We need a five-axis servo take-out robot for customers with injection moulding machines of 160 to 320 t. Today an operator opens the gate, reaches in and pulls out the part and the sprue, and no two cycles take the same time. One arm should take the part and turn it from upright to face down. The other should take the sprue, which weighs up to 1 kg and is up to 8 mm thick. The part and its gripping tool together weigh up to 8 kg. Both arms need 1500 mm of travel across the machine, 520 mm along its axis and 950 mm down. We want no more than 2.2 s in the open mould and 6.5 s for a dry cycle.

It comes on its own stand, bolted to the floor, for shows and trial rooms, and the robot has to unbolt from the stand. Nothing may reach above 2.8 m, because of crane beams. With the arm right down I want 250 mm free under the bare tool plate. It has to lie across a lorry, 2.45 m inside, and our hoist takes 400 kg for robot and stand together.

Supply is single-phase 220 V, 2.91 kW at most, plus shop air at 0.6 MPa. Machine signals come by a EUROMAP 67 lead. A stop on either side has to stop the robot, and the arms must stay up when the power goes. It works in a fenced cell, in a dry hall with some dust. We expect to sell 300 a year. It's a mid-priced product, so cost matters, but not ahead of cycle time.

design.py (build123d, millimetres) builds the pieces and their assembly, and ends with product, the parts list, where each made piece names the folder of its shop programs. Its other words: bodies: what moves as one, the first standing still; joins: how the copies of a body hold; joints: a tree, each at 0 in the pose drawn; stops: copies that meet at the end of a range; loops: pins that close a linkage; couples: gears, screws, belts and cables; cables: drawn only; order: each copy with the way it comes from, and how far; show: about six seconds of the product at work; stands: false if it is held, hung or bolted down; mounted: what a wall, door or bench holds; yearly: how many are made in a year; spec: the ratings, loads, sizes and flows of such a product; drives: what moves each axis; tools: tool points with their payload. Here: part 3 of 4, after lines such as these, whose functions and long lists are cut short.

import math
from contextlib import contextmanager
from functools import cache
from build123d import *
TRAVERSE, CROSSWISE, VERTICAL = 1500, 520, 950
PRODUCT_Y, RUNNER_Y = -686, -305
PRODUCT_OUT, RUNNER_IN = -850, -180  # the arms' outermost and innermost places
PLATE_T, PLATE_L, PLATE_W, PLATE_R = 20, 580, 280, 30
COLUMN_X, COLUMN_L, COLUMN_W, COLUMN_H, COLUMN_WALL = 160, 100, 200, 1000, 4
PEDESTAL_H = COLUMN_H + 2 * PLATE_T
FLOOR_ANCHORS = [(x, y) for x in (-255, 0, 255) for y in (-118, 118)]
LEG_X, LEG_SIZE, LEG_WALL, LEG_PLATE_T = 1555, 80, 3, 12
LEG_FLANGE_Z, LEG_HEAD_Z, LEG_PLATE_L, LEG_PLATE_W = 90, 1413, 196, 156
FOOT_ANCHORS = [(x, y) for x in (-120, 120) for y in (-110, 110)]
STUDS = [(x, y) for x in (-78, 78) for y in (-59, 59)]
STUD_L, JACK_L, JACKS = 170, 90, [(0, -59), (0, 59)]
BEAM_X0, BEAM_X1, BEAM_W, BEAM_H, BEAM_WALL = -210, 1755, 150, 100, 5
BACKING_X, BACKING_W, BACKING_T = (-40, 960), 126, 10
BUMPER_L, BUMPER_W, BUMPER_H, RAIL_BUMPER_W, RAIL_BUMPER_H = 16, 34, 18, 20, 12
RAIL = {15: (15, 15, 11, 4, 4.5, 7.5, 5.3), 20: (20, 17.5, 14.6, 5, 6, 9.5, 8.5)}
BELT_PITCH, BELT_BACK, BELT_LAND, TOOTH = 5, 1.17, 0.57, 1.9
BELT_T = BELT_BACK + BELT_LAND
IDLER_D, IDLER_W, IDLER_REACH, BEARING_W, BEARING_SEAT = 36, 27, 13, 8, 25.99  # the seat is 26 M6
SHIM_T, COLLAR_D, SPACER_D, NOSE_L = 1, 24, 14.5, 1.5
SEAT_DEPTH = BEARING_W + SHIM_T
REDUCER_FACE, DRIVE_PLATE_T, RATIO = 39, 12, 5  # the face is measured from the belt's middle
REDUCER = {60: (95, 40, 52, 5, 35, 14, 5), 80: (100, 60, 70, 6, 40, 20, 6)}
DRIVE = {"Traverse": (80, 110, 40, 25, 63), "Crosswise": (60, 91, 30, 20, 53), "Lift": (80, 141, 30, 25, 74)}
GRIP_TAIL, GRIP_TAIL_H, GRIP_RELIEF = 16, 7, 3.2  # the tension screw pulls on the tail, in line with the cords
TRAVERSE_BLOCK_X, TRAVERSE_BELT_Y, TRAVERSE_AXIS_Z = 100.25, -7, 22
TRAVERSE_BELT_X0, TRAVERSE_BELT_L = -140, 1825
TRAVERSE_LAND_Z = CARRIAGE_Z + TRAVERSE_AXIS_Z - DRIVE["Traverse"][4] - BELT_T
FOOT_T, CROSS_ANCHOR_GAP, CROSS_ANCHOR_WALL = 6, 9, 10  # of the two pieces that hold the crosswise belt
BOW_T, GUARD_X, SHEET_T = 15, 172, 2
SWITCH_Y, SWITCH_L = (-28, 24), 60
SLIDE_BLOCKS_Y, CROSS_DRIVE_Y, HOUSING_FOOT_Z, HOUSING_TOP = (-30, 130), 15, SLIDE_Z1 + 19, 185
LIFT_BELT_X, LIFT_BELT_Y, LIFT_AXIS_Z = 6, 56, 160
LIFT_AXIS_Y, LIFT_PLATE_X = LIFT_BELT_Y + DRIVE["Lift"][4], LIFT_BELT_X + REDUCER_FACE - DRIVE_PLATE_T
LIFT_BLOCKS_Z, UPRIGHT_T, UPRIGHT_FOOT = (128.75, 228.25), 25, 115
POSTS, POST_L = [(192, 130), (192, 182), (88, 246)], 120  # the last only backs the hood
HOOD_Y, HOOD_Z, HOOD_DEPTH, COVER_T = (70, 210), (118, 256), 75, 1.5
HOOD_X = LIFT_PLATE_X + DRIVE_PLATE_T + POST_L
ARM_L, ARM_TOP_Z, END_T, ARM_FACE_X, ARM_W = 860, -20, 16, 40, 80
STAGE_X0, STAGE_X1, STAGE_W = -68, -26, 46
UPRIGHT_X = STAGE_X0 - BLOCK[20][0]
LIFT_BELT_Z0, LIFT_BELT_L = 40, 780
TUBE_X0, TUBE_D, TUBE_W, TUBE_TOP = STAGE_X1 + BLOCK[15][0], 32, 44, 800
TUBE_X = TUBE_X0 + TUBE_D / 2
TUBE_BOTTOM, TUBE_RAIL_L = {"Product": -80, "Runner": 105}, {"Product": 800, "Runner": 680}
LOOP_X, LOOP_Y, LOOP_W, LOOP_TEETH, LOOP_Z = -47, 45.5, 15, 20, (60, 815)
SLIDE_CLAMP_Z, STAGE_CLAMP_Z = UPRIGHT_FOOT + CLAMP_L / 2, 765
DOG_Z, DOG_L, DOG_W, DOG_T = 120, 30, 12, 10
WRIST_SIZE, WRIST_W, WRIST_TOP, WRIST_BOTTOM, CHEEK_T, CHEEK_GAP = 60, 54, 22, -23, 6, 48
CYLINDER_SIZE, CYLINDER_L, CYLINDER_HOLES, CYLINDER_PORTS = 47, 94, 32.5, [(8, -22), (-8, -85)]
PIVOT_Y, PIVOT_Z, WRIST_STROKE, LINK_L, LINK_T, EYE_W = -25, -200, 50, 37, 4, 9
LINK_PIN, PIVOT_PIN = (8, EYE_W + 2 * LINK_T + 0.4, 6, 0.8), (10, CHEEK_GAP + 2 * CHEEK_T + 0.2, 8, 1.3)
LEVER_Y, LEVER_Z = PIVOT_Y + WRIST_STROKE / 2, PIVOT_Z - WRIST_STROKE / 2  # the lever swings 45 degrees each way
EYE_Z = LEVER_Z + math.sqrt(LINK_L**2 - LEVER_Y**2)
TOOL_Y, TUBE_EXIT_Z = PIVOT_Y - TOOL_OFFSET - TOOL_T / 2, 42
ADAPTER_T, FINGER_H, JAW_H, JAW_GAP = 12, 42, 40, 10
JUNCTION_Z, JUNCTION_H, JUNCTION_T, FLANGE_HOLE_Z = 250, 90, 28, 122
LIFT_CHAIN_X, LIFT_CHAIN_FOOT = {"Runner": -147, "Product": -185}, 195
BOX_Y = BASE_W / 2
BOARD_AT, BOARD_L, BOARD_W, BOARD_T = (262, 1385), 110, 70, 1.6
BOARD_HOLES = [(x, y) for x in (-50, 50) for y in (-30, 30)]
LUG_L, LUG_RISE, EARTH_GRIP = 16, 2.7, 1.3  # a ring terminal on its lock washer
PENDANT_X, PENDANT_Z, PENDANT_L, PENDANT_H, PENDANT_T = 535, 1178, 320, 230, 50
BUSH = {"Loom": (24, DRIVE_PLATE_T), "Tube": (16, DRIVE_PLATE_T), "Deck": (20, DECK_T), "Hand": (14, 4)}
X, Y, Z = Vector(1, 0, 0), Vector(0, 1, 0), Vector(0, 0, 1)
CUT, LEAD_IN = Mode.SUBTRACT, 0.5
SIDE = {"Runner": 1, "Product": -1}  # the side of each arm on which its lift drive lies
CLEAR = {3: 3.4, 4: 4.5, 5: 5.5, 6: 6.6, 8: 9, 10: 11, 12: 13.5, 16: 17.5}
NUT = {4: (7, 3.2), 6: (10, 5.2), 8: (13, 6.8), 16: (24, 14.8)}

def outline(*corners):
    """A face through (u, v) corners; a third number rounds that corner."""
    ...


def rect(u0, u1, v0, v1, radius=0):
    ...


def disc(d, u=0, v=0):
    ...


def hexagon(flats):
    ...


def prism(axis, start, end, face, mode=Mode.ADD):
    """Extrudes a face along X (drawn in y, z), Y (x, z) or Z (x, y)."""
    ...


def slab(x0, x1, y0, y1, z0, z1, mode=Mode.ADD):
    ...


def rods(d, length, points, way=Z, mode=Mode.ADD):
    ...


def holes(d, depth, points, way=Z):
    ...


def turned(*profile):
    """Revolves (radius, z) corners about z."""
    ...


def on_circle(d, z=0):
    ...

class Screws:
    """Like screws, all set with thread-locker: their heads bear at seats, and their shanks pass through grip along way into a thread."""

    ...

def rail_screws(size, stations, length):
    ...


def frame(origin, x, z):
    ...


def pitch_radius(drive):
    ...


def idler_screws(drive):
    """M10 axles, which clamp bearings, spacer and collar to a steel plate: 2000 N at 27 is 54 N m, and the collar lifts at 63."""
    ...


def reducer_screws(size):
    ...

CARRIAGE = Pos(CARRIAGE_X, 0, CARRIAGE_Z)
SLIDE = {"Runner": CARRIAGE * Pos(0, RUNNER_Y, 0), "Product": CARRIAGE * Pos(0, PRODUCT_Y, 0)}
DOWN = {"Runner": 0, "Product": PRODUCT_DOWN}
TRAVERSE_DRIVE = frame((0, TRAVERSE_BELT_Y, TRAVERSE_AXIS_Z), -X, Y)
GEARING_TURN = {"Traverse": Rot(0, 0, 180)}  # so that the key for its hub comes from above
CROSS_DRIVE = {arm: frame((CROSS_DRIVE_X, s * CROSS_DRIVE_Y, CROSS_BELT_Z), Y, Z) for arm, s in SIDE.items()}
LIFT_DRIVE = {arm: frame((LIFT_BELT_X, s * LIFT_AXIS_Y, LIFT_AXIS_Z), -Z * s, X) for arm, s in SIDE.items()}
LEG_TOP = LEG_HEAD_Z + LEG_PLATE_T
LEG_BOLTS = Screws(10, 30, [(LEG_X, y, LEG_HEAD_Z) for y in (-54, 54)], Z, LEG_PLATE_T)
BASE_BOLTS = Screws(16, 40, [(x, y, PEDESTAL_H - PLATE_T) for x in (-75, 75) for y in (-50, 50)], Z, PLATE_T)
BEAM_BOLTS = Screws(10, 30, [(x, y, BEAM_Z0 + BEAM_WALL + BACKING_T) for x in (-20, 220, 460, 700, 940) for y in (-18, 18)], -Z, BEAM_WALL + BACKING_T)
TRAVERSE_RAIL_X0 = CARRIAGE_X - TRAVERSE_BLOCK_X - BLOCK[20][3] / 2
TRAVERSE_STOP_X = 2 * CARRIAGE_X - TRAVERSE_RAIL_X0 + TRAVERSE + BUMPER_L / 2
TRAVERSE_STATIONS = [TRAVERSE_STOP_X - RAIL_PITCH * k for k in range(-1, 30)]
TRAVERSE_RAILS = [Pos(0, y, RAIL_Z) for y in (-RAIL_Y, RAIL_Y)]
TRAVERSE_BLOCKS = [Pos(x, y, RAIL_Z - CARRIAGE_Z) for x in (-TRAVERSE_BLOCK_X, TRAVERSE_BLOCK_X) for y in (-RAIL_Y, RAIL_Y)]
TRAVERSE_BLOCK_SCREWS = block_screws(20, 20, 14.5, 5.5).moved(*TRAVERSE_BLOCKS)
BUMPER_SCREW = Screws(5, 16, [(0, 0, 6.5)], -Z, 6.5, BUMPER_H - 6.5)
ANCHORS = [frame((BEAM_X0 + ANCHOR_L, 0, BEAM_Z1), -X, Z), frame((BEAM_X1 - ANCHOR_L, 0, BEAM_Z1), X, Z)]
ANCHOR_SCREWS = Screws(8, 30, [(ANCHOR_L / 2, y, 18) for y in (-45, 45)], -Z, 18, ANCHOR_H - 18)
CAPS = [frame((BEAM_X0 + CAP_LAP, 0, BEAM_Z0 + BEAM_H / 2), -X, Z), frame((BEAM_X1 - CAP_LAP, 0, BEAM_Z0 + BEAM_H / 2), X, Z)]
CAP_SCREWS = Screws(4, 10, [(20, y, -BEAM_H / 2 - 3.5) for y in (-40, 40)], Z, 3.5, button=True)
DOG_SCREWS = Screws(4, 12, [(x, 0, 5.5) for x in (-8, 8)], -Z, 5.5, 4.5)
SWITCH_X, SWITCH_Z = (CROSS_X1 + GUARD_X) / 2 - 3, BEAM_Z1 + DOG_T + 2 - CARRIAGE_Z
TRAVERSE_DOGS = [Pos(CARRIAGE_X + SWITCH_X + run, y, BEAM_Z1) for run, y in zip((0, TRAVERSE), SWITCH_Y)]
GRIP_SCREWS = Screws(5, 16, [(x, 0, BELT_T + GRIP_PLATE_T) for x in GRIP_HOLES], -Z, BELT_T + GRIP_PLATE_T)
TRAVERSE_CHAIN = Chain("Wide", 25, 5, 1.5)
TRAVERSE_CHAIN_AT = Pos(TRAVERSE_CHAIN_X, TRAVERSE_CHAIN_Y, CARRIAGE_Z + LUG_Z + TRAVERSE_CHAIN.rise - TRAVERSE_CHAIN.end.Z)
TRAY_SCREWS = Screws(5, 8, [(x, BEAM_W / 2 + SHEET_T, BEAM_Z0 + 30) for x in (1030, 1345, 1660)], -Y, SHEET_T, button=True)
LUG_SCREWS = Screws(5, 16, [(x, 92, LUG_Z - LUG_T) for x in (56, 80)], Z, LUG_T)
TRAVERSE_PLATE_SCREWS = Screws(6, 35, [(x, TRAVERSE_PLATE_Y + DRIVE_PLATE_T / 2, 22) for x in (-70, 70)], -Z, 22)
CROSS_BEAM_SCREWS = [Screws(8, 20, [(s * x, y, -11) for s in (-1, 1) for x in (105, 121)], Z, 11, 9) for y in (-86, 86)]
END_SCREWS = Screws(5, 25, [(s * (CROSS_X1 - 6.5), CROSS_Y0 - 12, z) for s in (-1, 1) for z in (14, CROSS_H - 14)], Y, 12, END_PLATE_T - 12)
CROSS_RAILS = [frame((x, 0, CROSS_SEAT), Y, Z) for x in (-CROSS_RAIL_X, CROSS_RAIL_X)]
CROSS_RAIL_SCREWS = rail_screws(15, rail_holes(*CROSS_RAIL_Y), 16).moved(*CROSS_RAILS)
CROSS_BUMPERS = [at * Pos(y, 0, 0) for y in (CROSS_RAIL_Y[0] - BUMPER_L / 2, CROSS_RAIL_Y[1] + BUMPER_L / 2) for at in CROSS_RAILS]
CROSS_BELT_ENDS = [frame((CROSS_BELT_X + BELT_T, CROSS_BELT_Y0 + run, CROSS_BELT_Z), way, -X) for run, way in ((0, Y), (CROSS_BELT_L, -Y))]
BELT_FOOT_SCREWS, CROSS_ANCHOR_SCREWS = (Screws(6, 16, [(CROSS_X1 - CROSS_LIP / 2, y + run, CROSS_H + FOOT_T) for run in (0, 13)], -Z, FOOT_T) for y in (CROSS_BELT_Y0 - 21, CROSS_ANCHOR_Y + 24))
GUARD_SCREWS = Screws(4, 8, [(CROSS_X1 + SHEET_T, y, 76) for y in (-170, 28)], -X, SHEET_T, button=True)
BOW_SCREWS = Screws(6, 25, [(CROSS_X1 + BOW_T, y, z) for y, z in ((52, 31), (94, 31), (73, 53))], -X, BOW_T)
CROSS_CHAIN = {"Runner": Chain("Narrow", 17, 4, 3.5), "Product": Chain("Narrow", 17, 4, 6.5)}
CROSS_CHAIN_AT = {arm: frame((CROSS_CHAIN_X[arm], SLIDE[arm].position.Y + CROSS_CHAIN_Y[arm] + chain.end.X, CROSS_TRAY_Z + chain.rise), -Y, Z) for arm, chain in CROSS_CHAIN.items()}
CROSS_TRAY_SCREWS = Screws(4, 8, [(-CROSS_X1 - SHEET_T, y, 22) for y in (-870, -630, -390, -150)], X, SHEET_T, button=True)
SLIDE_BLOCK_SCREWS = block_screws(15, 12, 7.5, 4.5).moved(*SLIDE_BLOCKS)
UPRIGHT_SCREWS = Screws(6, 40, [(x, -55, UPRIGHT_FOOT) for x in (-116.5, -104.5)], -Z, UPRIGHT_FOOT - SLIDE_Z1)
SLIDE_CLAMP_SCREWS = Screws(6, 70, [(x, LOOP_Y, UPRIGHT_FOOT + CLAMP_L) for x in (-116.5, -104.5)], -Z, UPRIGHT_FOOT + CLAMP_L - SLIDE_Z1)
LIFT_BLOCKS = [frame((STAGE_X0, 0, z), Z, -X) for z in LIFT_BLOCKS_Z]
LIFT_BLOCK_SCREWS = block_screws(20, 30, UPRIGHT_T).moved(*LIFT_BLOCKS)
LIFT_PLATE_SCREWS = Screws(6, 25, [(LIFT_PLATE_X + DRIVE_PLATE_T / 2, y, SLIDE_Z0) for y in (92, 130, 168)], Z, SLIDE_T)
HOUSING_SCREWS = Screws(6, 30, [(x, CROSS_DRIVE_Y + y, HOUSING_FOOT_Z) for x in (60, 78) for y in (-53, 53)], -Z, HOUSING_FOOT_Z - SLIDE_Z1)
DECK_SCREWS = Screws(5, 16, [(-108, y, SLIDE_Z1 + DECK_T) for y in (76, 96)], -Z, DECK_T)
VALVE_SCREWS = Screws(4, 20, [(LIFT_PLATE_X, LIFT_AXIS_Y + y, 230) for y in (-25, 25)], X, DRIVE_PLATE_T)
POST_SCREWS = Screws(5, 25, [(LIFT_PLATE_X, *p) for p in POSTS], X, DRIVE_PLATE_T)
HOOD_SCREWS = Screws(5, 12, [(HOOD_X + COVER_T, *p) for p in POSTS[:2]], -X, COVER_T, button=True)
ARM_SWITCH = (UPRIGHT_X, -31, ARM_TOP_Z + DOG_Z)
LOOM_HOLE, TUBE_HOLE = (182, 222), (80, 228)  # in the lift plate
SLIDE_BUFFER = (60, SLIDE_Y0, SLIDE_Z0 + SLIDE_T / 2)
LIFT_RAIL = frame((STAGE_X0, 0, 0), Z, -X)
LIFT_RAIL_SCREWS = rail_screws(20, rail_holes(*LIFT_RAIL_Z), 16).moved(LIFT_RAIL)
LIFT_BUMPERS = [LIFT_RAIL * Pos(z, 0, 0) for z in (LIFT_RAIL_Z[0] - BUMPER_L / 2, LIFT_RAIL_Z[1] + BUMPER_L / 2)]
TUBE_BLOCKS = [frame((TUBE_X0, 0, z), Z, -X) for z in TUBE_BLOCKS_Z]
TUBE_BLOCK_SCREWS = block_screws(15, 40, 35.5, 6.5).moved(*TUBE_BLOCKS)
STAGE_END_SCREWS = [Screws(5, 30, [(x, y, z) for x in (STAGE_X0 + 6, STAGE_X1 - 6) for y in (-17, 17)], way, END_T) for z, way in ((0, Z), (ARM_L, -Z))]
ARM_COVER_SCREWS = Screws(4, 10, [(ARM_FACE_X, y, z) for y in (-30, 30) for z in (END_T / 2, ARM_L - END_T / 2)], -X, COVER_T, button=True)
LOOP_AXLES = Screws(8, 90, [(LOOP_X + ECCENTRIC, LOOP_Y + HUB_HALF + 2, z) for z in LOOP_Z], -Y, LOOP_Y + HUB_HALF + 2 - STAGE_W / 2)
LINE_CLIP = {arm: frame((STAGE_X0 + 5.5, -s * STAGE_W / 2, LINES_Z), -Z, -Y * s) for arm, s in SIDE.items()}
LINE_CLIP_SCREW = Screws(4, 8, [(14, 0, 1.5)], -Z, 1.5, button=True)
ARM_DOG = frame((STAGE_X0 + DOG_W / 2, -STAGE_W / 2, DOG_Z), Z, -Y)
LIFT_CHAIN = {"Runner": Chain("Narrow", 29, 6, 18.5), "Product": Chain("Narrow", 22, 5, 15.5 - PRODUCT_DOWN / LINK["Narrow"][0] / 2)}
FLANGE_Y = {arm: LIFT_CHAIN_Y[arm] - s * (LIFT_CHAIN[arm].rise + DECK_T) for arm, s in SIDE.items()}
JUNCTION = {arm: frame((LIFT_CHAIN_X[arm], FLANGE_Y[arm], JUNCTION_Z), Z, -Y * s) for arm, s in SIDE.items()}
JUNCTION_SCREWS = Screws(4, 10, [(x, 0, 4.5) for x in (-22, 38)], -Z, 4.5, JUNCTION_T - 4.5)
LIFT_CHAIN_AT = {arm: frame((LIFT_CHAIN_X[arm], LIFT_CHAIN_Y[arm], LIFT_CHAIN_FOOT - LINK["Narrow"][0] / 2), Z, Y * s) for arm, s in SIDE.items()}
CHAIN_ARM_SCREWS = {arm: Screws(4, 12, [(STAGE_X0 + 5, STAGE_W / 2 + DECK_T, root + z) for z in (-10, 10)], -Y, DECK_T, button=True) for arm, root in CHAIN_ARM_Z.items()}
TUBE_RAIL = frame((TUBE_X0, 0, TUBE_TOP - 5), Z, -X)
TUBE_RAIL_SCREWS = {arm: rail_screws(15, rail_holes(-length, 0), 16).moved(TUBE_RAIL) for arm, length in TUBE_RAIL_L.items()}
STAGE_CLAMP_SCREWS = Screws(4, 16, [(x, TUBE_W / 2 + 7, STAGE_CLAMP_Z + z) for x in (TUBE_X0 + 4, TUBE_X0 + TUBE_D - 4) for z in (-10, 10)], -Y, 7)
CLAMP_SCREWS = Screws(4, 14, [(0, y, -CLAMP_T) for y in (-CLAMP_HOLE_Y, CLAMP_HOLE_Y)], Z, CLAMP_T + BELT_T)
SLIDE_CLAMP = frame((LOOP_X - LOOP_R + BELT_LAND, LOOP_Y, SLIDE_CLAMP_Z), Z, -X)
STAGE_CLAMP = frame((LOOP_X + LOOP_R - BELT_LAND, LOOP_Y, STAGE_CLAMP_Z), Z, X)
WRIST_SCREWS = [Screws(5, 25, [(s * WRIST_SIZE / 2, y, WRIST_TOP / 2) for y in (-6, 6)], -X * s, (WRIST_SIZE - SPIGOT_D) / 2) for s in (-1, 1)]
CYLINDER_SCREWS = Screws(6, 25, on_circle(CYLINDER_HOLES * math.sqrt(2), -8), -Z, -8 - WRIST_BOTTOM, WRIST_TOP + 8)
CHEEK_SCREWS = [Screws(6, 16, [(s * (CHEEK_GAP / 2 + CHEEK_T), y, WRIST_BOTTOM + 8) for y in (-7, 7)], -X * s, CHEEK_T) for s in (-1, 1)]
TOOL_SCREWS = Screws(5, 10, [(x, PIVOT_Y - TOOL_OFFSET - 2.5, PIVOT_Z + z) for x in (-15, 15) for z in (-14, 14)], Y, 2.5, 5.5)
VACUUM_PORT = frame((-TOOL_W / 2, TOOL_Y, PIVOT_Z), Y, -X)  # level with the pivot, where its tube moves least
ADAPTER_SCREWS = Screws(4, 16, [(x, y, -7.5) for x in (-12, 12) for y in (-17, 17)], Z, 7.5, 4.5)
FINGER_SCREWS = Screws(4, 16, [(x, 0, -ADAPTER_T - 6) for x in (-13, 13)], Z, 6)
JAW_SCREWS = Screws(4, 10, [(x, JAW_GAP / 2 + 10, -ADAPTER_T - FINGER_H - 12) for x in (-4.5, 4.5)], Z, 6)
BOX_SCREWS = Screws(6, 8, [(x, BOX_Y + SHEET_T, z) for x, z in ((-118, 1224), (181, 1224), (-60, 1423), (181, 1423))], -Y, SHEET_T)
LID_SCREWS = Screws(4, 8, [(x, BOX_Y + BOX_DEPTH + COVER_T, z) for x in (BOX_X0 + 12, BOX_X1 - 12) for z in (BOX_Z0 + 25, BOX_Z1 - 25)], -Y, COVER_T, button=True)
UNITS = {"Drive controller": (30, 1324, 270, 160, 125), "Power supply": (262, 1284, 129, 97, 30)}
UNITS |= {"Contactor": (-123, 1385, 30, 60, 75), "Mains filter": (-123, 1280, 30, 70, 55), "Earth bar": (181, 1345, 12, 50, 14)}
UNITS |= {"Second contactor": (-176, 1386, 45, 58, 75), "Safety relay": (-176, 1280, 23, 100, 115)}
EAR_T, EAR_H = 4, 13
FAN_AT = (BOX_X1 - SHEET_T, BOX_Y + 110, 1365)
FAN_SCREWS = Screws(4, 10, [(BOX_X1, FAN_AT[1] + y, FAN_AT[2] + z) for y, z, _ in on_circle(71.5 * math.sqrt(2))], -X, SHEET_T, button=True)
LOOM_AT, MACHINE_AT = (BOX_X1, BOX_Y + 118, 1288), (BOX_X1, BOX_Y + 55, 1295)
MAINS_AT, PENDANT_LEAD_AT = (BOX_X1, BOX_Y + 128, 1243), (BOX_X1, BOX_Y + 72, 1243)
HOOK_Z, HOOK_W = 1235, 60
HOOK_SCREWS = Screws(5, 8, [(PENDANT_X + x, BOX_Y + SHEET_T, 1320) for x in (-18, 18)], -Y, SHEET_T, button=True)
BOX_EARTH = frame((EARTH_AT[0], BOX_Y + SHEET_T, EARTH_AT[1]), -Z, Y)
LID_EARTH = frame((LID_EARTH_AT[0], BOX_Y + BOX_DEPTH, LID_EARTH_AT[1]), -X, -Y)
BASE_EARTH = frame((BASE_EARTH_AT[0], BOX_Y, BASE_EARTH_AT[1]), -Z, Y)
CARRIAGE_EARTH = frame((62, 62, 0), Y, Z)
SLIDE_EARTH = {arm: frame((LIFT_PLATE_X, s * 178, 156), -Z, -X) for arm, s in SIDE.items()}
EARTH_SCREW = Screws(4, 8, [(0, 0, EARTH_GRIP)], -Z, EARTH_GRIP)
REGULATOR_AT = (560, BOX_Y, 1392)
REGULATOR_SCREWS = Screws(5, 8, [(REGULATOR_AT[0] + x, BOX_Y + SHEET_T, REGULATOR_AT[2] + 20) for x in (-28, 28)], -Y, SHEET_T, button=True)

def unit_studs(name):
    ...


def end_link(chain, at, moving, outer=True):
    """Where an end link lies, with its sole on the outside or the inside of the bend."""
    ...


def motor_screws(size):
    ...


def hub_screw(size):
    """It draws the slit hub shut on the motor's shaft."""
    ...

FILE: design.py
def make_switch_nut():
    with BuildPart() as nut:
        prism(Z, 0, 4, hexagon(16) - disc(12))
    return nut.part


def make_valve_island():
    with BuildPart() as island:
        slab(0, 96, -35, 35, -22, -4)
        for y in (-22, 0, 22):
            slab(4, 62, y - 9, y + 9, -4, 22)
            slab(62, 92, y - 10, y + 10, -4, 24)
        slab(0, 12, -35, 35, -4, 8)
        holes(4, 11, [(0, y, 0) for y in (-25, 25)], X)
    return island.part


def make_junction_box():
    with BuildPart() as box:
        prism(Z, 0, JUNCTION_T, rect(-JUNCTION_H / 2, JUNCTION_H / 2, -17, 17, 4))
        chamfer(box.faces().sort_by(Axis.Z)[-1].edges(), 2)
        JUNCTION_SCREWS.clear()
    return box.part


def make_fitting():
    with BuildPart() as fitting:
        turned((1, -4), (2.5, -4), (2.5, 0), (4, 0), (4, 15), (2, 15), (2, 5), (1, 5))
        prism(Z, 0, 4, hexagon(8) - disc(2))
    return fitting.part


def make_cylinder():
    """Compact cylinder, bore 32, hanging from its rear face."""
    with BuildPart() as body:
        prism(Z, -CYLINDER_L, 0, rect(-CYLINDER_SIZE / 2, CYLINDER_SIZE / 2, -CYLINDER_SIZE / 2, CYLINDER_SIZE / 2, 5))
        for z in range(-84, 0, 15):
            slab(-14, 14, CYLINDER_SIZE / 2, CYLINDER_SIZE / 2 - 1.5, z - 2, z + 2, CUT)
        rods(11, 14, [(x, -CYLINDER_SIZE / 2, z) for x, z in CYLINDER_PORTS], -Y)  # push-in elbows with throttles
        holes(32, WRIST_STROKE + 12, [(0, 0, -16)], -Z)
        holes(12.1, 30, [(0, 0, -CYLINDER_L)])
        holes(6, 14, on_circle(CYLINDER_HOLES * math.sqrt(2)), -Z)
    return body.part


def make_piston():
    with BuildPart() as piston:
        top, tip = -16 - WRIST_STROKE, EYE_Z - WRIST_BOTTOM + 14
        rods(31.9, 12, [(0, 0, top)], -Z)
        rods(12, top - tip, [(0, 0, top)], -Z)
        holes(8, 14, [(0, 0, tip)])
    return piston.part


def make_rod_eye():
    """DIN 444 eye bolt M8."""
    with BuildPart() as eye:
        rods(18, EYE_W, [(-EYE_W / 2, 0, 0)], X)
        rods(8, 26, [(0, 0, 0)])
        holes(8, EYE_W, [(-EYE_W / 2, 0, 0)], X)
    return eye.part


def make_finger_body():
    with BuildPart() as body:
        top = -ADAPTER_T
        slab(-9, 9, -22, 22, top, top - FINGER_H)
        slab(-17, 17, -8, 8, top, top - 6)
        slab(-9, 9, -JAW_GAP / 2, -JAW_GAP / 2 - 15, top - FINGER_H, top - FINGER_H - 6)
        slab(-4.05, 4.05, -5, 22, top - FINGER_H, top - FINGER_H + 5, CUT)
        slab(-7.05, 7.05, -5, 20, top - FINGER_H + 5, top - FINGER_H + 10.1, CUT)
        FINGER_SCREWS.clear()
        holes(4, 8, [(p.X, -p.Y, top - FINGER_H - 6) for p in JAW_SCREWS.seats])
    return body.part


def make_finger_slider():
    with BuildPart() as slider:
        low, y = -ADAPTER_T - FINGER_H, JAW_GAP / 2
        slab(-9, 9, y, y + 15, low - 0.1, low - 6)
        slab(-4, 4, y, y + 15, low - 0.1, low + 5.05)
        slab(-7, 7, y, y + 15, low + 5.05, low + 10.05)
        holes(4, 5.9, [(p.X, p.Y, low - 6) for p in JAW_SCREWS.seats])
    return slider.part


def make_unit(name):
    """An electrical unit on its two mounting ears."""
    x, z, length, height, depth = UNITS[name]
    y = BOX_Y + SHEET_T
    with BuildPart() as unit:
        slab(x - length / 2, x + length / 2, y, y + depth, z - height / 2, z + height / 2)
        slab(x - length / 2, x + length / 2, y, y + EAR_T, z - height / 2 - EAR_H, z + height / 2 + EAR_H)
        if name == "Drive controller":
            for k in range(5):  # a motor and an encoder socket for each axis, and the heat sink's ribs
                slab(x - 118 + 46 * k, x - 92 + 46 * k, y + depth, y + depth + 10, z - 60, z - 46)
                slab(x - 114 + 46 * k, x - 96 + 46 * k, y + depth, y + depth + 10, z + 20, z + 32)
            for k in range(5):
                for s in (-1, 1):
                    slab(x - length / 2, x + length / 2, y + 8 + 8 * k, y + 12 + 8 * k, z + s * height / 2, z + s * 25, CUT)
        holes(CLEAR[4], SHEET_T + EAR_T, unit_studs(name), Y)
    return unit.part


def make_fan():
    with BuildPart() as fan:
        prism(Z, 0, 25, rect(-40, 40, -40, 40, 4) - disc(76))
        rods(34, 25, [(0, 0, 0)])
        for turn in range(0, 360, 60):
            prism(Z, 3, 6, Rot(0, 0, turn) * outline((10, -3), (39, -2), (34, 19), (10, 6)))
        holes(4, 25, on_circle(71.5 * math.sqrt(2)))
    return fan.part


def make_gland():
    """M20 x 1.5, its thread toward -z."""
    with BuildPart() as gland:
        prism(Z, 0, 6, hexagon(24))
        turned((0, -8), (10, -8), (10, 10), (12, 10), (12, 24, 5), (0, 24))
        holes(10, 32, [(0, 0, -8)])
    return gland.part


def make_socket():
    """A round panel socket, M20 x 1.5."""
    with BuildPart() as socket:
        prism(Z, 0, 4, hexagon(24))
        turned((0, -14), (8, -14), (8, -8), (10, -8), (10, 16), (8.5, 16), (8.5, 6), (0, 6))
    return socket.part


def make_gland_nut():
    with BuildPart() as nut:
        prism(Z, 0, 4, hexagon(24) - disc(20))
    return nut.part


def make_loom_grommet():
    with BuildPart() as grommet:
        prism(Z, -5, 3, rect(-36, 36, -17, 17, 5) - rect(-28, 28, -9, 9, 3))
        prism(Z, -SHEET_T, 0, rect(-40, 40, -20, 20) - rect(-32, 32, -13, 13, 3), CUT)
    return grommet.part


def make_bush(kind):
    """Its collar lies on z = 0, and its sleeve is a little larger than the hole."""
    d, length = BUSH[kind]
    with BuildPart() as bush:
        r = d / 2
        turned((r - 1, -1), (r + 0.9, -1), (r + 0.9, 0), (r + 0.1, 0), (r + 0.1, length), (r - 1, length))
    return bush.part


def make_earth_lug():
    with BuildPart() as lug:
        prism(Z, 0, 0.8, disc(8) + rect(0, LUG_L, -2.2, 2.2) - disc(4.3))
        rods(4.4, LUG_L / 2, [(LUG_L / 2, 0, 2.2)], X)
    return lug.part


def make_regulator():
    with BuildPart() as regulator:
        slab(-36, 36, 0, SHEET_T, 10, 30)
        slab(-20, 20, 0, 44, -16, 16)
        rods(30, 24, [(0, 24, 16)])
        rods(32, 40, [(0, 24, -16)], -Z)
        rods(38, 16, [(0, 44, 0)], Y)
        rods(15, 18, [(-20, 24, 0)], -X)  # push-in inlet for the shop's air
        holes(8, 16, [(-38, 24, 0)], X)
        REGULATOR_SCREWS.moved(Pos(-Vector(REGULATOR_AT))).clear()
    return regulator.part


def make_pendant():
    """Its back looks toward -y: a crowned case with a hand grip, a recess for the plate and a pocket for the hook."""
    x, z = PENDANT_L / 2, PENDANT_H / 2
    with BuildPart() as pendant:
        prism(Y, 0, PENDANT_T, outline((-x + 14, -z, 40), (x - 34, -z, 45), (x + 6, 0, 220), (x - 34, z, 45), (-x + 14, z, 40), (-x - 2, 0, 400)))
        fillet(pendant.faces().sort_by(Axis.Y)[0].edges(), 16)
        fillet(pendant.faces().sort_by(Axis.Y)[-1].edges(), 8)
        for u0, u1 in ((-125, -50), (48, 105)):
            prism(Y, 0, 7, rect(u0, u1, -45, 70, 22), CUT)
        prism(Y, 0, 2, rect(-32, 32, -55, 30, 4), CUT)
        top = HOOK_Z - PENDANT_Z
        slab(-31, 31, 0, 25, top - 22, top, CUT)
        slab(-31, 31, 18.5, 25, top, top + 12, CUT)
        prism(Y, PENDANT_T - 2, PENDANT_T, rect(-105, 55, -50, 50, 3), CUT)  # touch screen
    return pendant.part


def make_stop_button():
    with BuildPart() as button:
        turned((0, 0), (11, 0), (11, 12), (18, 12), (18, 24, 6), (0, 24))
    return button.part


# ================================================================ where each copy goes, in the order of assembly
PLACES, BODIES, JOINS, JOINTS, COUPLES, STOPS, LOOPS, DRIVES = {}, {"frame": []}, [], [], [], [], [], []
STEPS, CHAINS = [[]], {}


def add_copies(piece, body, places):
    places, known = places if isinstance(places, list) else [places], PLACES.setdefault(piece, [])
    names = [f"{piece}-{len(known) + k + 1}" for k in range(len(places))]
    known += places
    BODIES.setdefault(body, []).extend(names)
    return names


def step(names, way=None, travel=60, then=None, **words):
    """Then is a second move, for what comes in from the side first."""
    moves = {"path": [list(way * travel), list(then)]} if then else {"from": list(way), "travel": travel} if way else {}
    STEPS[-1].append({"put": names} | moves | words)
    return names if len(names) > 1 else names[0]


def put(piece, body, places, way=None, travel=60, **words):
    return step(add_copies(piece, body, places), way, travel, **words)


def put_unit(parts, at, way=None, travel=60):
    """The parts of one bought unit, as (piece, body)."""
    return step([add_copies(piece, body, at)[0] for piece, body in parts], way, travel)


def screw(body, screws, *places, travel=None, then=None):
    for s in map(screws.moved, places):
        name = f"{'Button screw' if s.button else 'Screw'} M{s.d}x{s.length}"
        put(name, body, [Plane(p, z_dir=-s.way).location for p in s.seats], -s.way, travel or s.length + s.sunk + 2, then=then)


@contextmanager
def aside(name, way=None, travel=100, **words):
    STEPS.append([])
    yield
    steps = STEPS.pop()
    STEPS[-1].append({"group": name, "steps": steps})
    step([f"@{name}"], way, travel, **words)


def join(how, one, *others):
    JOINS.extend([one, other, how] for other in others)


def joint(name, kind, on, at, axis, span=None, **words):
    JOINTS.append({"name": name, "type": kind, "on": on, "moves": name, "at": list(at), "axis": list(axis)} | ({"range": list(span)} if span else {}) | words)


def stops(name, *ends):
    STOPS.extend({"joint": name, "at": at, "between": [a, b]} for at, a, b in ends)


def axes(at):
    plane = Plane(at)
    return plane.x_dir, plane.y_dir, plane.z_dir


def fit_grips(body, ends, length, reach, side=1):
    """An open belt's end is gripped, drawn tight by a screw whose head lies so far from the grip, and locked by a nut."""
    for at in ends:
        put("Belt grip", body, at, axes(at)[2] * side, 25)
        put("Thin nut M6", body, at * frame((-GRIP_TAIL, 0, BELT_LAND), Y, -X), axes(at)[2] * side, 25)
        screw(body, Screws(6, length, [(-GRIP_TAIL - reach, 0, BELT_LAND)], X, reach), at)


def clamp_belt(body, ends):
    for at in ends:
        put("Grip plate", body, at, axes(at)[2], 10)
        screw(body, GRIP_SCREWS, at)


def fit_reducer(name, drive, body, at):
    size, out, (_, y, z) = DRIVE[drive][0], f"{name} pulley", axes(at)
    _, output, sun = put_unit([(f"Reducer {size}", body), (f"Reducer {size} output", out), (f"Reducer {size} input", f"{name} rotor")], at * Pos(0, 0, REDUCER_FACE), z, 120)
    screw(body, reducer_screws(size), at)
    pulley = put(f"{drive} pulley", out, at, -z, 60)
    put("Set screw", out, at * Plane((0, -REDUCER[size][5] / 2 - 8.5, 20), z_dir=-Y).location, -y, 8)
    joint(out, "hinge", body, at.position, z)
    joint(f"{name} rotor", "hinge", body, at.position, z)
    COUPLES.append({"follows": f"{name} rotor", "drive": out, "ratio": RATIO, "between": [sun, output], "unit": True})
    return pulley, sun


def fit_idlers(name, drive, body, at):
    screws, idlers = idler_screws(drive).moved(at), []
    out = -screws.way
    for k, head in enumerate(screws.seats):
        wheel, below = f"{name} idler {k + 1}", lambda depth: Plane(head - out * depth, z_dir=out).location
        put("Short collar" if drive == "Crosswise" else "Long collar", body, below(screws.grip), out, 10)
        with aside(wheel, out, 40):
            idlers.append(put("Idler", wheel, below(IDLER_W / 2)))
            for s, depth in ((-1, IDLER_W - SHIM_T), (1, SEAT_DEPTH)):
                outer, _ = put_unit([("Bearing outer ring", wheel), ("Bearing inner ring", body)], below(depth), out * s, 12)
                join("press", idlers[-1], outer)
                if s < 0:
                    put("Bearing spacer", body, below(IDLER_W - SEAT_DEPTH), out, 25)
        put("Shim", body, below(SHIM_T), out, 10)
        joint(wheel, "hinge", body, below(IDLER_W / 2).position, axes(at)[2])
    screw(body, screws, Pos())
    return idlers


def drive_axis(name, drive, body, at, gearing, idlers, run, torque, speed, plugs=0):
    """Threads the belt, and fits the motor, which so comes off again with the drive in place."""
    (pulley, sun), size = gearing, DRIVE[drive][0]
    bight = put(f"{drive} belt bight", body, at, in_place="threaded")
    at *= GEARING_TURN.get(drive, Pos())
    face = at * Pos(0, 0, REDUCER_FACE)
    flange = face * Pos(0, 0, REDUCER[size][0]) * Rot(0, 0, plugs)
    motor, rotor = put_unit([(f"{drive} motor", body), (f"{drive} rotor", f"{name} rotor")], flange, axes(at)[2], 50)
    screw(body, motor_screws(size), flange)
    screw(f"{name} rotor", hub_screw(size), face)
    join("clamp", sun, rotor)
    for k, idler in enumerate(idlers):
        COUPLES.append({"follows": f"{name} idler {k + 1}", "drive": name, "between": [idler, run], "friction": True})
    COUPLES.append({"follows": f"{name} pulley", "drive": f"{name} idler 1", "between": [pulley, idlers[0]], "belt": bight, "crossed": True})
    rated = round(torque * RATIO * 0.95 / pitch_radius(drive) * 1000)
    DRIVES.append({"joint": name, "by": [motor, rotor], "rated": rated, "peak": 3 * rated, "speed": speed, "brake": drive == "Lift"})


def fit_earth(body, at, stud=False):
    """Toothed washer and ring terminal, under a screw or under a nut on a stud of their own."""
    put("Lock washer", body, at, axes(at)[2], 15)
    put("Earth lug", body, at * Pos(0, 0, 0.5), axes(at)[2], 15)
    if stud:
        put("Nut M4", body, at * Pos(0, 0, EARTH_GRIP), axes(at)[2], 15)
    else:
        screw(body, EARTH_SCREW, at)


def fit_chain(name, drive, chain, at, fixed, moving, sense, outer=True):
    """Links hinge on one another from the fixed end; the last pin closes the loop at the moving end."""
    links, across = [fixed, *(f"{name} chain {k}" for k in range(1, chain.count - 1)), moving], axes(at)[1]
    ends = end_link(chain, at, False), end_link(chain, at, True, outer)
    for body, end in zip((fixed, moving), ends):
        bracket = put(f"{chain.link} chain end", body, end, axes(end)[2], 4)
        screw(body, chain.screws(), end)
        if body == fixed and drive != "Lift":
            put("Nut M4", body, chain.screws().moved(end).mouths(SHEET_T), -Z, 8)
        join("snap", put(f"{drive} cable clamp", body, end, axes(end)[2], chain.height - 4), bracket)
    for k, angle in enumerate(chain.angles(0)[:-1], 1):
        put(f"{chain.link} chain link", links[k], at * chain.places[k], in_place="opened")
        joint(links[k], "hinge", links[k - 1], (at * chain.places[k]).position, -across, (-2 - angle, 180 / chain.hinges + 2 - angle), limp=True)
    LOOPS.append({"between": links[-2:], "at": list((at * chain.places[-1]).position), "axis": list(across)})
    CHAINS[name] = chain, at, links, sense


def fit_switch(body, at, nuts, side=1):
    put("Inductive switch", body, at, axes(at)[2] * side, 70)
    for z, way in zip(nuts, (-1, 1)):
        put("Switch nut", body, at * Pos(0, 0, z), axes(at)[2] * way, 8 + (z if way < 0 else SWITCH_L - z))


def fit_bush(kind, body, at, wall):
    join("press", wall, put(f"{kind} bush", body, at, -axes(at)[2], BUSH[kind][1] + 2))


def build_stand():
    floor = put("Floor plate", "frame", Pos())
    columns = put("Column", "frame", [Pos(x, 0, PLATE_T) for x in (-COLUMN_X, COLUMN_X)], Z)
    join("weld", floor, *columns)
    join("weld", put("Pedestal top", "frame", Pos(0, 0, PEDESTAL_H - PLATE_T), Z), *columns)
    put("Foot plate", "frame", Pos(LEG_X, 0, 0), Z)
    anchors = FLOOR_ANCHORS + [(LEG_X + x, y) for x, y in FOOT_ANCHORS]
    # Resin anchors, 125 deep in the floor, without which the overhanging arms would tip it. Only what stands out is drawn
    put("Floor anchor", "frame", [Pos(x, y, 42) for x, y in anchors], Z)
    put("Nut M16", "frame", [Pos(x, y, PLATE_T) for x, y in anchors], Z, 30)
    put("Levelling stud", "frame", [Pos(LEG_X + x, y, STUD_L + 2) for x, y in STUDS], Z, 30)
    put("Nut M16", "frame", [Pos(LEG_X + x, y, LEG_FLANGE_Z - NUT[16][1]) for x, y in STUDS], Z, 105)
    low = LEG_FLANGE_Z + LEG_PLATE_T
    with aside("leg", Z, 110):
        flange = put("Leg flange", "frame", Pos(LEG_X, 0, LEG_FLANGE_Z))
        tube = put("Leg tube", "frame", Pos(LEG_X, 0, low), Z)
        head = put("Leg head", "frame", Pos(LEG_X, 0, LEG_HEAD_Z), Z)
        join("weld", tube, flange, head)
        for plate, z, up in ((flange, low, 1), (head, LEG_HEAD_Z, -1)):
            for s in (-1, 1):
                gussets = put("Gusset", "frame", [frame((LEG_X + s * LEG_SIZE / 2, y, z), X * s, -Y * s * up) for y in (-31, 31)], X * s)
                join("weld", tube, *gussets)
                join("weld", plate, *gussets)
    put("Nut M16", "frame", [Pos(LEG_X + x, y, low) for x, y in STUDS], Z, 75)
    for x, y in JACKS:
        put("Jack bolt", "frame", Pos(LEG_X + x, y, PLATE_T + JACK_L), Z, JACK_L + 5, then=Y * 2 * y)


def build_beam():
    with aside("base", Z):
        foot = put("Base foot", "frame", Pos())
        front = put("Base front", "frame", Pos(), Z)
        back, belly = put("Base back", "frame", Pos(), Y, 150), put("Base belly", "frame", Pos(), Y, 150)
        rear, top = put("Base rear", "frame", Pos(), Y), put("Base top", "frame", Pos(), Z)
        for side in (front, rear):
            join("weld", side, foot, back, belly, top)
    screw("frame", BASE_BOLTS, Pos())
    with aside("beam", Z):
        join("weld", put("Traverse beam", "frame", Pos()), *put("Rail pad", "frame", TRAVERSE_RAILS, Z), put("Leg packer", "frame", Pos(LEG_X, 0, LEG_TOP), -Z))
    put("Backing plate", "frame", Pos(), -X, BACKING_X[1] - BEAM_X0 + 10)
    screw("frame", BEAM_BOLTS, Pos(), travel=130)
    screw("frame", LEG_BOLTS, Pos())
    put("Dog", "frame", TRAVERSE_DOGS, Z)
    screw("frame", DOG_SCREWS, *TRAVERSE_DOGS)
    put("Traverse rail", "frame", TRAVERSE_RAILS, Z)
    screw("frame", rail_screws(20, [x for x in TRAVERSE_STATIONS if x != TRAVERSE_STOP_X], 16).moved(*TRAVERSE_RAILS), Pos())
    blocks = [put("Traverse block", "traverse", CARRIAGE * at, -X, 300) for at in TRAVERSE_BLOCKS[::-1]]
    home = [at * Pos(TRAVERSE_RAIL_X0 - BUMPER_L / 2, 0, 0) for at in TRAVERSE_RAILS]
    far = [at * Pos(TRAVERSE_STOP_X, 0, RAIL[20][1]) for at in TRAVERSE_RAILS]
    bumpers = put("Bumper", "frame", home, Z) + put("Rail bumper", "frame", far, Z)
    screw("frame", BUMPER_SCREW.moved(*home), Pos())
    screw("frame", Screws(5, 30, BUMPER_SCREW.seats, -Z, 24, 5.5).moved(*far), Pos())
    joint("traverse", "slide", "frame", CARRIAGE.position, X, (0, TRAVERSE))
    stops("traverse", (0, blocks[3], bumpers[0]), (TRAVERSE, blocks[0], bumpers[3]))
    put("Belt anchor", "frame", ANCHORS, Z)
    for at in ANCHORS:
        screw("frame", ANCHOR_SCREWS, at)
        put("Nut M8", "frame", ANCHOR_SCREWS.moved(at).mouths(BEAM_WALL), -Z, 10, then=axes(at)[0] * 60)
    ends = [frame((TRAVERSE_BELT_X0 + run, TRAVERSE_BELT_Y, TRAVERSE_LAND_Z), way, Z) for run, way in ((0, X), (TRAVERSE_BELT_L, -X))]
    fit_grips("frame", ends, 45, TRAVERSE_BELT_X0 - GRIP_TAIL - BEAM_X0 - 18)
    run = put("Traverse belt", "frame", ends[0], in_place="threaded")
    clamp_belt("frame", ends)
    put("Chain tray", "frame", Pos(), Y)
    screw("frame", TRAY_SCREWS, Pos())
    return run

def build_carriage(run):
    body, at = "traverse", CARRIAGE * TRAVERSE_DRIVE
    with aside("carriage", Z):
        put("Carriage plate", body, CARRIAGE)
        put("Chain lug", body, CARRIAGE, -Z)
        screw(body, LUG_SCREWS, CARRIAGE)
    screw(body, TRAVERSE_BLOCK_SCREWS, CARRIAGE)
    with aside("traverse drive", Z):
        put("Traverse drive plate", body, CARRIAGE)
        gearing = fit_reducer(body, "Traverse", body, at * GEARING_TURN["Traverse"])
        idlers = fit_idlers(body, "Traverse", body, at)
    screw(body, TRAVERSE_PLATE_SCREWS, CARRIAGE)
    drive_axis(body, "Traverse", body, at, gearing, idlers, run, 2.39, 2000, 180)
    fit_earth(body, CARRIAGE * CARRIAGE_EARTH)
    put("Near cross beam", body, CARRIAGE, Z)
    put("Far cross beam", body, CARRIAGE, Z)
    for screws, s in zip(CROSS_BEAM_SCREWS, (-1, 1)):
        screw(body, screws, CARRIAGE, travel=40, then=Y * 150 * s)
    put("Cross rail", body, [CARRIAGE * at for at in CROSS_RAILS], Z)
    screw(body, CROSS_RAIL_SCREWS, CARRIAGE)
    blocks = {}
    for arm in SIDE:
        places = sorted((SLIDE[arm] * at * Pos(SIDE[arm] * y, 0, 0) for at in CROSS_RAILS for y in SLIDE_BLOCKS_Y), key=lambda at: -at.position.Y)
        blocks[arm] = [put("Cross block", f"{arm.lower()} crosswise", at, -Y, 950) for at in places]
    bumpers = put("Bumper", body, [CARRIAGE * at for at in CROSS_BUMPERS], Z)
    screw(body, BUMPER_SCREW.moved(*CROSS_BUMPERS), CARRIAGE)
    stops("product crosswise", (PRODUCT_OUT - PRODUCT_Y, blocks["Product"][3], bumpers[1]))
    stops("runner crosswise", (RUNNER_IN - RUNNER_Y, blocks["Runner"][0], bumpers[2]))
    put("End plate", body, CARRIAGE, -Y)
    screw(body, END_SCREWS, CARRIAGE)
    ends = [CARRIAGE * at for at in CROSS_BELT_ENDS]
    put("Belt foot", body, ends[0], Z)
    screw(body, BELT_FOOT_SCREWS, CARRIAGE)
    put("Cross anchor", body, CARRIAGE, Z)
    screw(body, CROSS_ANCHOR_SCREWS, CARRIAGE)
    fit_grips(body, ends[1:], 30, CROSS_ANCHOR_GAP + CROSS_ANCHOR_WALL, -1)
    run = put("Crosswise belt", body, ends[0], in_place="threaded")
    clamp_belt(body, ends)
    put("Cross tray", body, CARRIAGE, -X)
    screw(body, CROSS_TRAY_SCREWS, CARRIAGE)
    with aside("switch guard", X, 40):
        put("Switch guard", body, CARRIAGE)
        for y in SWITCH_Y:
            fit_switch(body, CARRIAGE * Pos(SWITCH_X, y, SWITCH_Z), (34, 40), -1)
    screw(body, GUARD_SCREWS, CARRIAGE)
    return run


def arm_frames(arm):
    first = SLIDE[arm] * Pos(0, 0, ARM_TOP_Z - DOWN[arm])
    second = first * Pos(0, 0, -DOWN[arm])
    return first, second, second * Pos(TUBE_X, 0, TUBE_BOTTOM[arm])


def build_telescope(arm):
    """Built on the bench, with its belts and cover."""
    s, a, slide = SIDE[arm], arm.lower(), SLIDE[arm]
    cross, lift, inner = f"{a} crosswise", f"{a} lift", f"{a} telescope"
    first, second, _ = arm_frames(arm)
    across = Pos(0, (s - 1) * LOOP_Y, 0)
    put("First stage", lift, first)
    put("Stage block", lift, [first * at for at in TUBE_BLOCKS], X)
    screw(lift, TUBE_BLOCK_SCREWS, first)
    put("Lift rail", lift, first * LIFT_RAIL, -X)
    screw(lift, LIFT_RAIL_SCREWS, first)
    blocks = [put("Lift block", cross, slide * at, Z, 720) for at in LIFT_BLOCKS]
    bumpers = put("Bumper", lift, [first * at for at in LIFT_BUMPERS], -X)
    screw(lift, BUMPER_SCREW.moved(*LIFT_BUMPERS), first)
    dog = frame((ARM_DOG.position.X, s * ARM_DOG.position.Y, DOG_Z), Z, -Y * s)
    put("Dog", lift, first * dog, -Y * s)
    screw(lift, DOG_SCREWS, first * dog)
    put(f"{arm} chain arm", lift, first, Y)
    screw(lift, CHAIN_ARM_SCREWS[arm], first)
    with aside(inner, Z, 1100):
        tube = put(f"{arm} second stage", inner, second)
        put(f"{arm} stage rail", inner, second * TUBE_RAIL, -X)
        screw(inner, TUBE_RAIL_SCREWS[arm], second)
        pull = put("Stage clamp", inner, second * Pos(0, 0, STAGE_CLAMP_Z) * Rot(90 * (1 - s), 0, 0) * Pos(0, 0, -STAGE_CLAMP_Z), Y * s)
        screw(inner, STAGE_CLAMP_SCREWS.sided(arm), second)
        join("press", tube, put("Stage plug", inner, second * Pos(TUBE_X, 0, TUBE_TOP), Z, 10))
    for z, screws in zip((END_T / 2, ARM_L - END_T / 2), STAGE_END_SCREWS):
        put("End block", lift, first * Pos(0, 0, z) * Rot(90 * (1 - s), 0, 0) * Pos(0, 0, -END_T / 2), -X, 120)
        screw(lift, screws, first)
    wheels = []
    for k, z in enumerate(LOOP_Z):
        at = first * frame((LOOP_X, s * LOOP_Y, z), X, Y * s)
        put("Eccentric", lift, first * frame((LOOP_X, s * STAGE_W / 2, z), X, Y * s), Y * s)
        wheels.append(put_unit([("Loop pulley", f"{a} loop pulley {k + 1}"), ("Loop pulley hub", lift)], at, Y * s)[0])
        joint(f"{a} loop pulley {k + 1}", "hinge", lift, at.position, Y)
    axles = LOOP_AXLES.sided(arm).moved(first)
    put("Large washer", lift, axles.mouths(-axles.grip), Y * s, 10)
    screw(lift, axles, Pos())
    put("Washer M8", lift, axles.mouths(STAGE_W), -Y * s, 12)
    put("Nut M8", lift, axles.mouths(STAGE_W + 1.6), -Y * s, 12)
    put("Line clip", lift, first * LINE_CLIP[arm], -Y * s, 10)
    screw(lift, LINE_CLIP_SCREW, first * LINE_CLIP[arm])
    loop = put("Loop belt", lift, first * frame((LOOP_X, s * LOOP_Y, LOOP_Z[0]), X, -Y), in_place="threaded")
    put("Belt clamp", inner, second * across * STAGE_CLAMP, Y * s, 40)
    screw(inner, CLAMP_SCREWS, second * across * STAGE_CLAMP)
    hold = put("Slide clamp", cross, slide * across, Y * s, 40)
    put("Belt clamp", cross, slide * across * SLIDE_CLAMP, Y * s, 40)
    screw(cross, CLAMP_SCREWS, slide * across * SLIDE_CLAMP)
    put("Arm cover", lift, first, X)
    screw(lift, ARM_COVER_SCREWS, first)
    ends = [first * frame((LIFT_BELT_X, s * (LIFT_BELT_Y - BELT_T), LIFT_BELT_Z0 + run), way, Y * s) for run, way in ((0, Z), (LIFT_BELT_L, -Z))]
    fit_grips(lift, ends, 35, LIFT_BELT_Z0 - GRIP_TAIL)
    run = put("Lift belt", lift, ends[0], in_place="threaded")
    clamp_belt(lift, ends)
    span = (DOWN[arm] - VERTICAL / 2, DOWN[arm])
    joint(lift, "slide", cross, (slide * Pos(LOOP_X, 0, LIFT_AXIS_Z)).position, Z, span)
    joint(inner, "slide", lift, (slide * Pos(LOOP_X, 0, LIFT_AXIS_Z)).position, Z, span)
    stops(lift, (span[0], blocks[1], bumpers[1]), (span[1], blocks[0], bumpers[0]))
    rate = -360 / (LOOP_TEETH * BELT_PITCH)
    # The loop is clamped to the slide on one run and to the second stage on the other, which so moves twice as far as the first.
    COUPLES.append({"follows": f"{a} loop pulley 1", "drive": lift, "ratio": rate, "between": [wheels[0], hold], "belt": loop})
    COUPLES.append({"follows": inner, "drive": f"{a} loop pulley 1", "ratio": 1 / rate, "between": [pull, wheels[0]], "belt": loop})
    COUPLES.append({"follows": f"{a} loop pulley 2", "drive": f"{a} loop pulley 1", "between": wheels[::-1], "belt": loop})
    return run


def build_arm(arm, cross_run):
    s, slide = SIDE[arm], SLIDE[arm]
    body, lift = f"{arm.lower()} crosswise", f"{arm.lower()} lift"
    turned_about = lambda x: slide * Pos(x, 0, 0) * Rot(0, 0, 90 * (1 - s)) * Pos(-x, 0, 0)
    with aside(f"{arm} slide", Z):
        put(f"{arm} slide plate", body, slide)
        if arm == "Runner":
            put("Slide buffer", body, slide * Plane(SLIDE_BUFFER, z_dir=-Y).location, -Y, 15)
    screw(body, SLIDE_BLOCK_SCREWS.sided(arm), slide)
    put("Upright", body, turned_about(UPRIGHT_X - UPRIGHT_T / 2), Z)
    screw(body, UPRIGHT_SCREWS.sided(arm), slide)
    fit_switch(body, slide * frame((STAGE_X0 - 2, s * ARM_SWITCH[1], ARM_SWITCH[2]), Z, -X), (STAGE_X0 - 6 - UPRIGHT_X, STAGE_X0 - 2 - UPRIGHT_X + UPRIGHT_T))
    with aside(f"{arm} arm", Z, 760):
        run = build_telescope(arm)
    screw(body, LIFT_BLOCK_SCREWS, slide)
    screw(body, SLIDE_CLAMP_SCREWS.sided(arm), slide)
    at = slide * LIFT_DRIVE[arm]
    with aside(f"{arm} lift drive", Y * s, 40):
        plate = put("Lift plate", body, turned_about(LIFT_PLATE_X + DRIVE_PLATE_T / 2))
        for kind, (y, z) in (("Loom", LOOM_HOLE), ("Tube", TUBE_HOLE)):
            fit_bush(kind, body, slide * frame((LIFT_PLATE_X, s * y, z), Y, X), plate)
        gearing = fit_reducer(lift, "Lift", body, at)
        idlers = fit_idlers(lift, "Lift", body, at)
        put("Valve island", body, slide * Pos(LIFT_PLATE_X + DRIVE_PLATE_T, s * LIFT_AXIS_Y, VALVE_SCREWS.seats[0].Z), X)
        screw(body, VALVE_SCREWS.sided(arm), slide)
        put("Hood post", body, [slide * frame((HOOD_X - POST_L, s * y, z), Y, X) for y, z in POSTS], X)
        screw(body, POST_SCREWS.sided(arm), slide)
        fit_earth(body, slide * SLIDE_EARTH[arm])
    screw(body, LIFT_PLATE_SCREWS.sided(arm), slide, travel=120, then=X * 400 - Y * 40)
    drive_axis(lift, "Lift", body, at, gearing, idlers, run, 2.39, 1500, 90 * (1 + s))
    at = slide * CROSS_DRIVE[arm]
    idlers = fit_idlers(body, "Crosswise", body, at)
    with aside(f"{arm} crosswise drive", Z, 60):
        put("Drive housing", body, slide * Pos(0, (s - 1) * CROSS_DRIVE_Y, 0))
        gearing = fit_reducer(body, "Crosswise", body, at)
    screw(body, HOUSING_SCREWS.sided(arm), slide)
    drive_axis(body, "Crosswise", body, at, gearing, idlers, cross_run, 1.27, 1500, 90 * (1 - s))
    put(f"{arm} hood", body, slide, Y * s, 170)
    screw(body, HOOD_SCREWS.sided(arm), slide)
    deck = put(f"{arm} chain deck", body, slide, -X, 80)
    fit_bush("Deck", body, slide * frame((LIFT_CHAIN_X[arm], FLANGE_Y[arm], FLANGE_HOLE_Z), X, Y * s), deck)
    screw(body, DECK_SCREWS.sided(arm), slide)
    fit_chain(body, "Crosswise", CROSS_CHAIN[arm], CARRIAGE * CROSS_CHAIN_AT[arm], "traverse", body, -1)
    fit_chain(lift, "Lift", LIFT_CHAIN[arm], slide * LIFT_CHAIN_AT[arm], body, lift, 1, arm == "Product")
    put("Junction box", body, slide * JUNCTION[arm], -Y * s, 15)
    screw(body, JUNCTION_SCREWS, slide * JUNCTION[arm])


def build_wrist():
    body, at = "product telescope", arm_frames("Product")[2]
    point = lambda y, z: (at * Pos(0, y, z)).position
    along_x = lambda x, y, z: at * frame((x, y, z), -Y, X)
    fit_bush("Hand", body, at * frame((0, -TUBE_W / 2, TUBE_EXIT_Z), X, Y), "Product second stage-1")
    with aside("wrist", -Z, 40):
        put("Wrist block", body, at)
        cylinder, piston = put_unit([("Wrist cylinder", body), ("Wrist piston", "wrist rod")], at * Pos(0, 0, WRIST_BOTTOM), -Z)
        screw(body, CYLINDER_SCREWS, at)
        with aside("rod eye", -Z, 20):
            put("Rod eye", "wrist rod", at * Pos(0, 0, EYE_Z))
            put("Thin nut M8", "wrist rod", at * Pos(0, 0, EYE_Z + 10), Z, 20)
        with aside("flap", -Z):
            knuckle = put("Knuckle", "wrist", at)
            for s in (-1, 1):
                join("press", knuckle, put("Pivot bush", "wrist", along_x(s * (CHEEK_GAP / 2 - 5.2) - 5, PIVOT_Y, PIVOT_Z), X * s, 15))
            put("Tool plate", "wrist", at, -Y)
            screw("wrist", TOOL_SCREWS, at)
            put("Vacuum fitting", "wrist", at * VACUUM_PORT, -X, 10)
        for s in (-1, 1):
            put("Wrist link", "wrist link", at * frame((s * (EYE_W / 2 + 0.1 + LINK_T / 2), LEVER_Y / 2, (LEVER_Z + EYE_Z) / 2), (0, LEVER_Y, LEVER_Z - EYE_Z), X), X * s, 10)
        grip = LINK_PIN[1]
        # The E-clips are pushed on from the side, and spring open as they go
        for y, z in ((0, EYE_Z), (LEVER_Y, LEVER_Z)):
            put("Link pin", "wrist link", along_x(-grip / 2 + 0.1, y, z), -X, 25)
            put("Clip 6", "wrist link", along_x(grip / 2 + 0.15, y, z), Y, 12, in_place="opened")
        for s, screws in zip((-1, 1), CHEEK_SCREWS):
            put("Wrist cheek", body, at * Pos((s - 1) * (CHEEK_GAP + CHEEK_T) / 2, 0, 0), X * s)
            screw(body, screws, at)
        put("Pivot pin", body, along_x(-CHEEK_GAP / 2 - CHEEK_T, PIVOT_Y, PIVOT_Z), -X, 70)
        put("Clip 8", body, along_x(CHEEK_GAP / 2 + CHEEK_T + 0.3, PIVOT_Y, PIVOT_Z), Y, 15, in_place="opened")
    for screws in WRIST_SCREWS:
        screw(body, screws, at)
    joint("wrist", "hinge", body, point(PIVOT_Y, PIVOT_Z), X, (0, 90))
    joint("wrist rod", "slide", body, point(0, EYE_Z), Z, (0, WRIST_STROKE))
    joint("wrist link", "hinge", "wrist rod", point(0, EYE_Z), X, (-20, 20))
    LOOPS.append({"between": ["wrist link", "wrist"], "at": list(point(LEVER_Y, LEVER_Z)), "axis": list(X)})
    stops("wrist rod", (0, piston, cylinder), (WRIST_STROKE, piston, cylinder))
    DRIVES.append({"joint": "wrist", "by": [cylinder, piston], "rated": 11.9, "peak": 16.9, "speed": 225})


def build_gripper():
    body, at = "runner telescope", arm_frames("Runner")[2]
    with aside("adapter", -Z, 130):
        fit_bush("Hand", body, at * Rot(180, 0, 0), put("Gripper adapter", body, at))
    screw(body, ADAPTER_SCREWS, at)
    with aside("gripper", -Z, 130):
        finger, slider = put_unit([("Finger cylinder", body), ("Finger slider", "jaw")], at)
        for holder, place in (("jaw", at), (body, at * Rot(0, 0, 180))):
            put("Jaw", holder, place, -Z)
            screw(holder, JAW_SCREWS, place)
    screw(body, FINGER_SCREWS, at)
    joint("jaw", "slide", body, (at * Pos(0, 0, -ADAPTER_T - FINGER_H)).position, Y, (-JAW_GAP, 0))
    stops("jaw", (-JAW_GAP, slider, finger), (0, slider, finger))
    DRIVES.append({"joint": "jaw", "by": [finger, slider], "rated": 100, "peak": 120, "speed": 100})


def build_controls():
    on_end = lambda p, out=0: frame(Vector(p) + X * out, Y, X)
    board = frame((BOARD_AT[0], BOX_Y + 8, BOARD_AT[1]), X, Y)
    with aside("box", Y):
        chassis = put("Box chassis", "frame", Pos())
        join("press", chassis, *put("Standoff", "frame", [board * Pos(u, v, -8) for u, v in BOARD_HOLES], -Y, 12))
        studs = {name: [frame(p, X, Y) for p in unit_studs(name)] for name in UNITS}
        join("press", chassis, *put("Stud", "frame", sum(studs.values(), []), -Y, 15), put("Earth stud", "frame", BOX_EARTH * Pos(0, 0, -SHEET_T), -Y, 15))
        join("press", chassis, *put("Clinch nut", "frame", LID_SCREWS.mouths(SHEET_T), -Y, 5))
        fit_earth("frame", BOX_EARTH, True)
    screw("frame", BOX_SCREWS, Pos())
    for name in reversed(UNITS):
        put(name, "frame", Pos(), path=[[0, 12, 0], *[[25, 0, 0]] * (UNITS[name][0] < -100), [0, 200, 0]])
        put("Nut M4", "frame", [at * Pos(0, 0, SHEET_T + EAR_T) for at in studs[name]], Y, 15)
    put("Relay board", "frame", board, Y, 200)
    screw("frame", Screws(3, 6, [(u, v, BOARD_T) for u, v in BOARD_HOLES], -Z, BOARD_T), board)
    put("Fan", "frame", on_end(FAN_AT, -25), -X, 30)
    screw("frame", FAN_SCREWS, Pos())
    join("snap", put("Loom grommet", "frame", on_end(LOOM_AT), X, 12), chassis)
    for name, p in (("Gland", PENDANT_LEAD_AT), ("Mains socket", MAINS_AT), ("Machine socket", MACHINE_AT)):
        put(name, "frame", on_end(p), X, 18)
        put("Gland nut", "frame", on_end(p, -SHEET_T - 4), -X, 13)
    fit_earth("frame", BASE_EARTH)
    with aside("lid", Y, 180):
        join("press", put("Box lid", "frame", Pos()), put("Earth stud", "frame", LID_EARTH * Pos(0, 0, -COVER_T), Y, 15))
        fit_earth("frame", LID_EARTH, True)
    screw("frame", LID_SCREWS, Pos())
    put("Filter regulator", "frame", Pos(*REGULATOR_AT), Y)
    screw("frame", REGULATOR_SCREWS, Pos())
    hook = put("Pendant hook", "frame", Pos(), Y)
    screw("frame", HOOK_SCREWS, Pos())
    at = Pos(PENDANT_X, BOX_Y + 4, PENDANT_Z)
    with aside("pendant", path=[[0, 0, 12], [0, 40, 0]]):
        pendant = put("Pendant", "frame", at)
        put("Stop button", "frame", at * frame((110, PENDANT_T, 65), X, Y), Y)
    join("rests", pendant, hook)


build_stand()
traverse_run = build_beam()
crosswise_run = build_carriage(traverse_run)
fit_chain("traverse", "Traverse", TRAVERSE_CHAIN, TRAVERSE_CHAIN_AT, "frame", "traverse", 1, False)
# The arms share their rails: each reaches the far end of its stroke when the other stands at its own.
joint("runner crosswise", "slide", "traverse", SLIDE["Runner"].position, Y, (RUNNER_IN - CROSSWISE - RUNNER_Y, RUNNER_IN - RUNNER_Y), after={"product crosswise": PRODUCT_OUT - PRODUCT_Y})
joint("product crosswise", "slide", "traverse", SLIDE["Product"].position, Y, (PRODUCT_OUT - PRODUCT_Y, PRODUCT_OUT + CROSSWISE - PRODUCT_Y), after={"runner crosswise": RUNNER_IN - RUNNER_Y})
stops("runner crosswise", (RUNNER_IN - CROSSWISE - RUNNER_Y, "Slide buffer-1", "Product slide plate-1"))
stops("product crosswise", (PRODUCT_OUT + CROSSWISE - PRODUCT_Y, "Product slide plate-1", "Slide buffer-1"))
build_arm("Runner", crosswise_run)
build_gripper()
build_arm("Product", crosswise_run)
build_wrist()
build_controls()
put("Bow", "traverse", CARRIAGE, X)
screw("traverse", BOW_SCREWS, CARRIAGE)
for cap in CAPS:
    put("Beam cap", "frame", cap, axes(cap)[0])
    screw("frame", CAP_SCREWS, cap)


# ================================================================ the working cycle
def cycle(*moves):
    """Each move is (seconds, {axis: value})."""
    now, show = dict.fromkeys([*CHAINS, "wrist", "jaw"], 0), []
    for seconds, goal in moves:
        cuts = {1}
        for name in goal.keys() & CHAINS.keys():
            pitch, low, high = CHAINS[name][0].pitch, *sorted((now[name], goal[name]))
            cuts |= {round((v - now[name]) / (goal[name] - now[name]), 6) for v in range(-31 * pitch, 32 * pitch, 2 * pitch) if low < v < high}
        done = 0
        for cut in sorted(cuts):
            move = {name: round(now[name] + (value - now[name]) * cut, 2) for name, value in goal.items()}
            for name in goal.keys() & CHAINS.keys():
                chain, _, links, sense = CHAINS[name]
                before, after = (chain.angles(sense * (now[name] + (goal[name] - now[name]) * f)) for f in (done, cut))
                move |= {link: round(b - drawn, 3) for link, a, b, drawn in zip(links[1:], before, after, chain.angles(0)) if abs(a - b) > 1e-3}
            show.append({"move": move, "seconds": round(seconds * (cut - done), 3), "steady": True})
            done = cut
        now |= goal
    return show
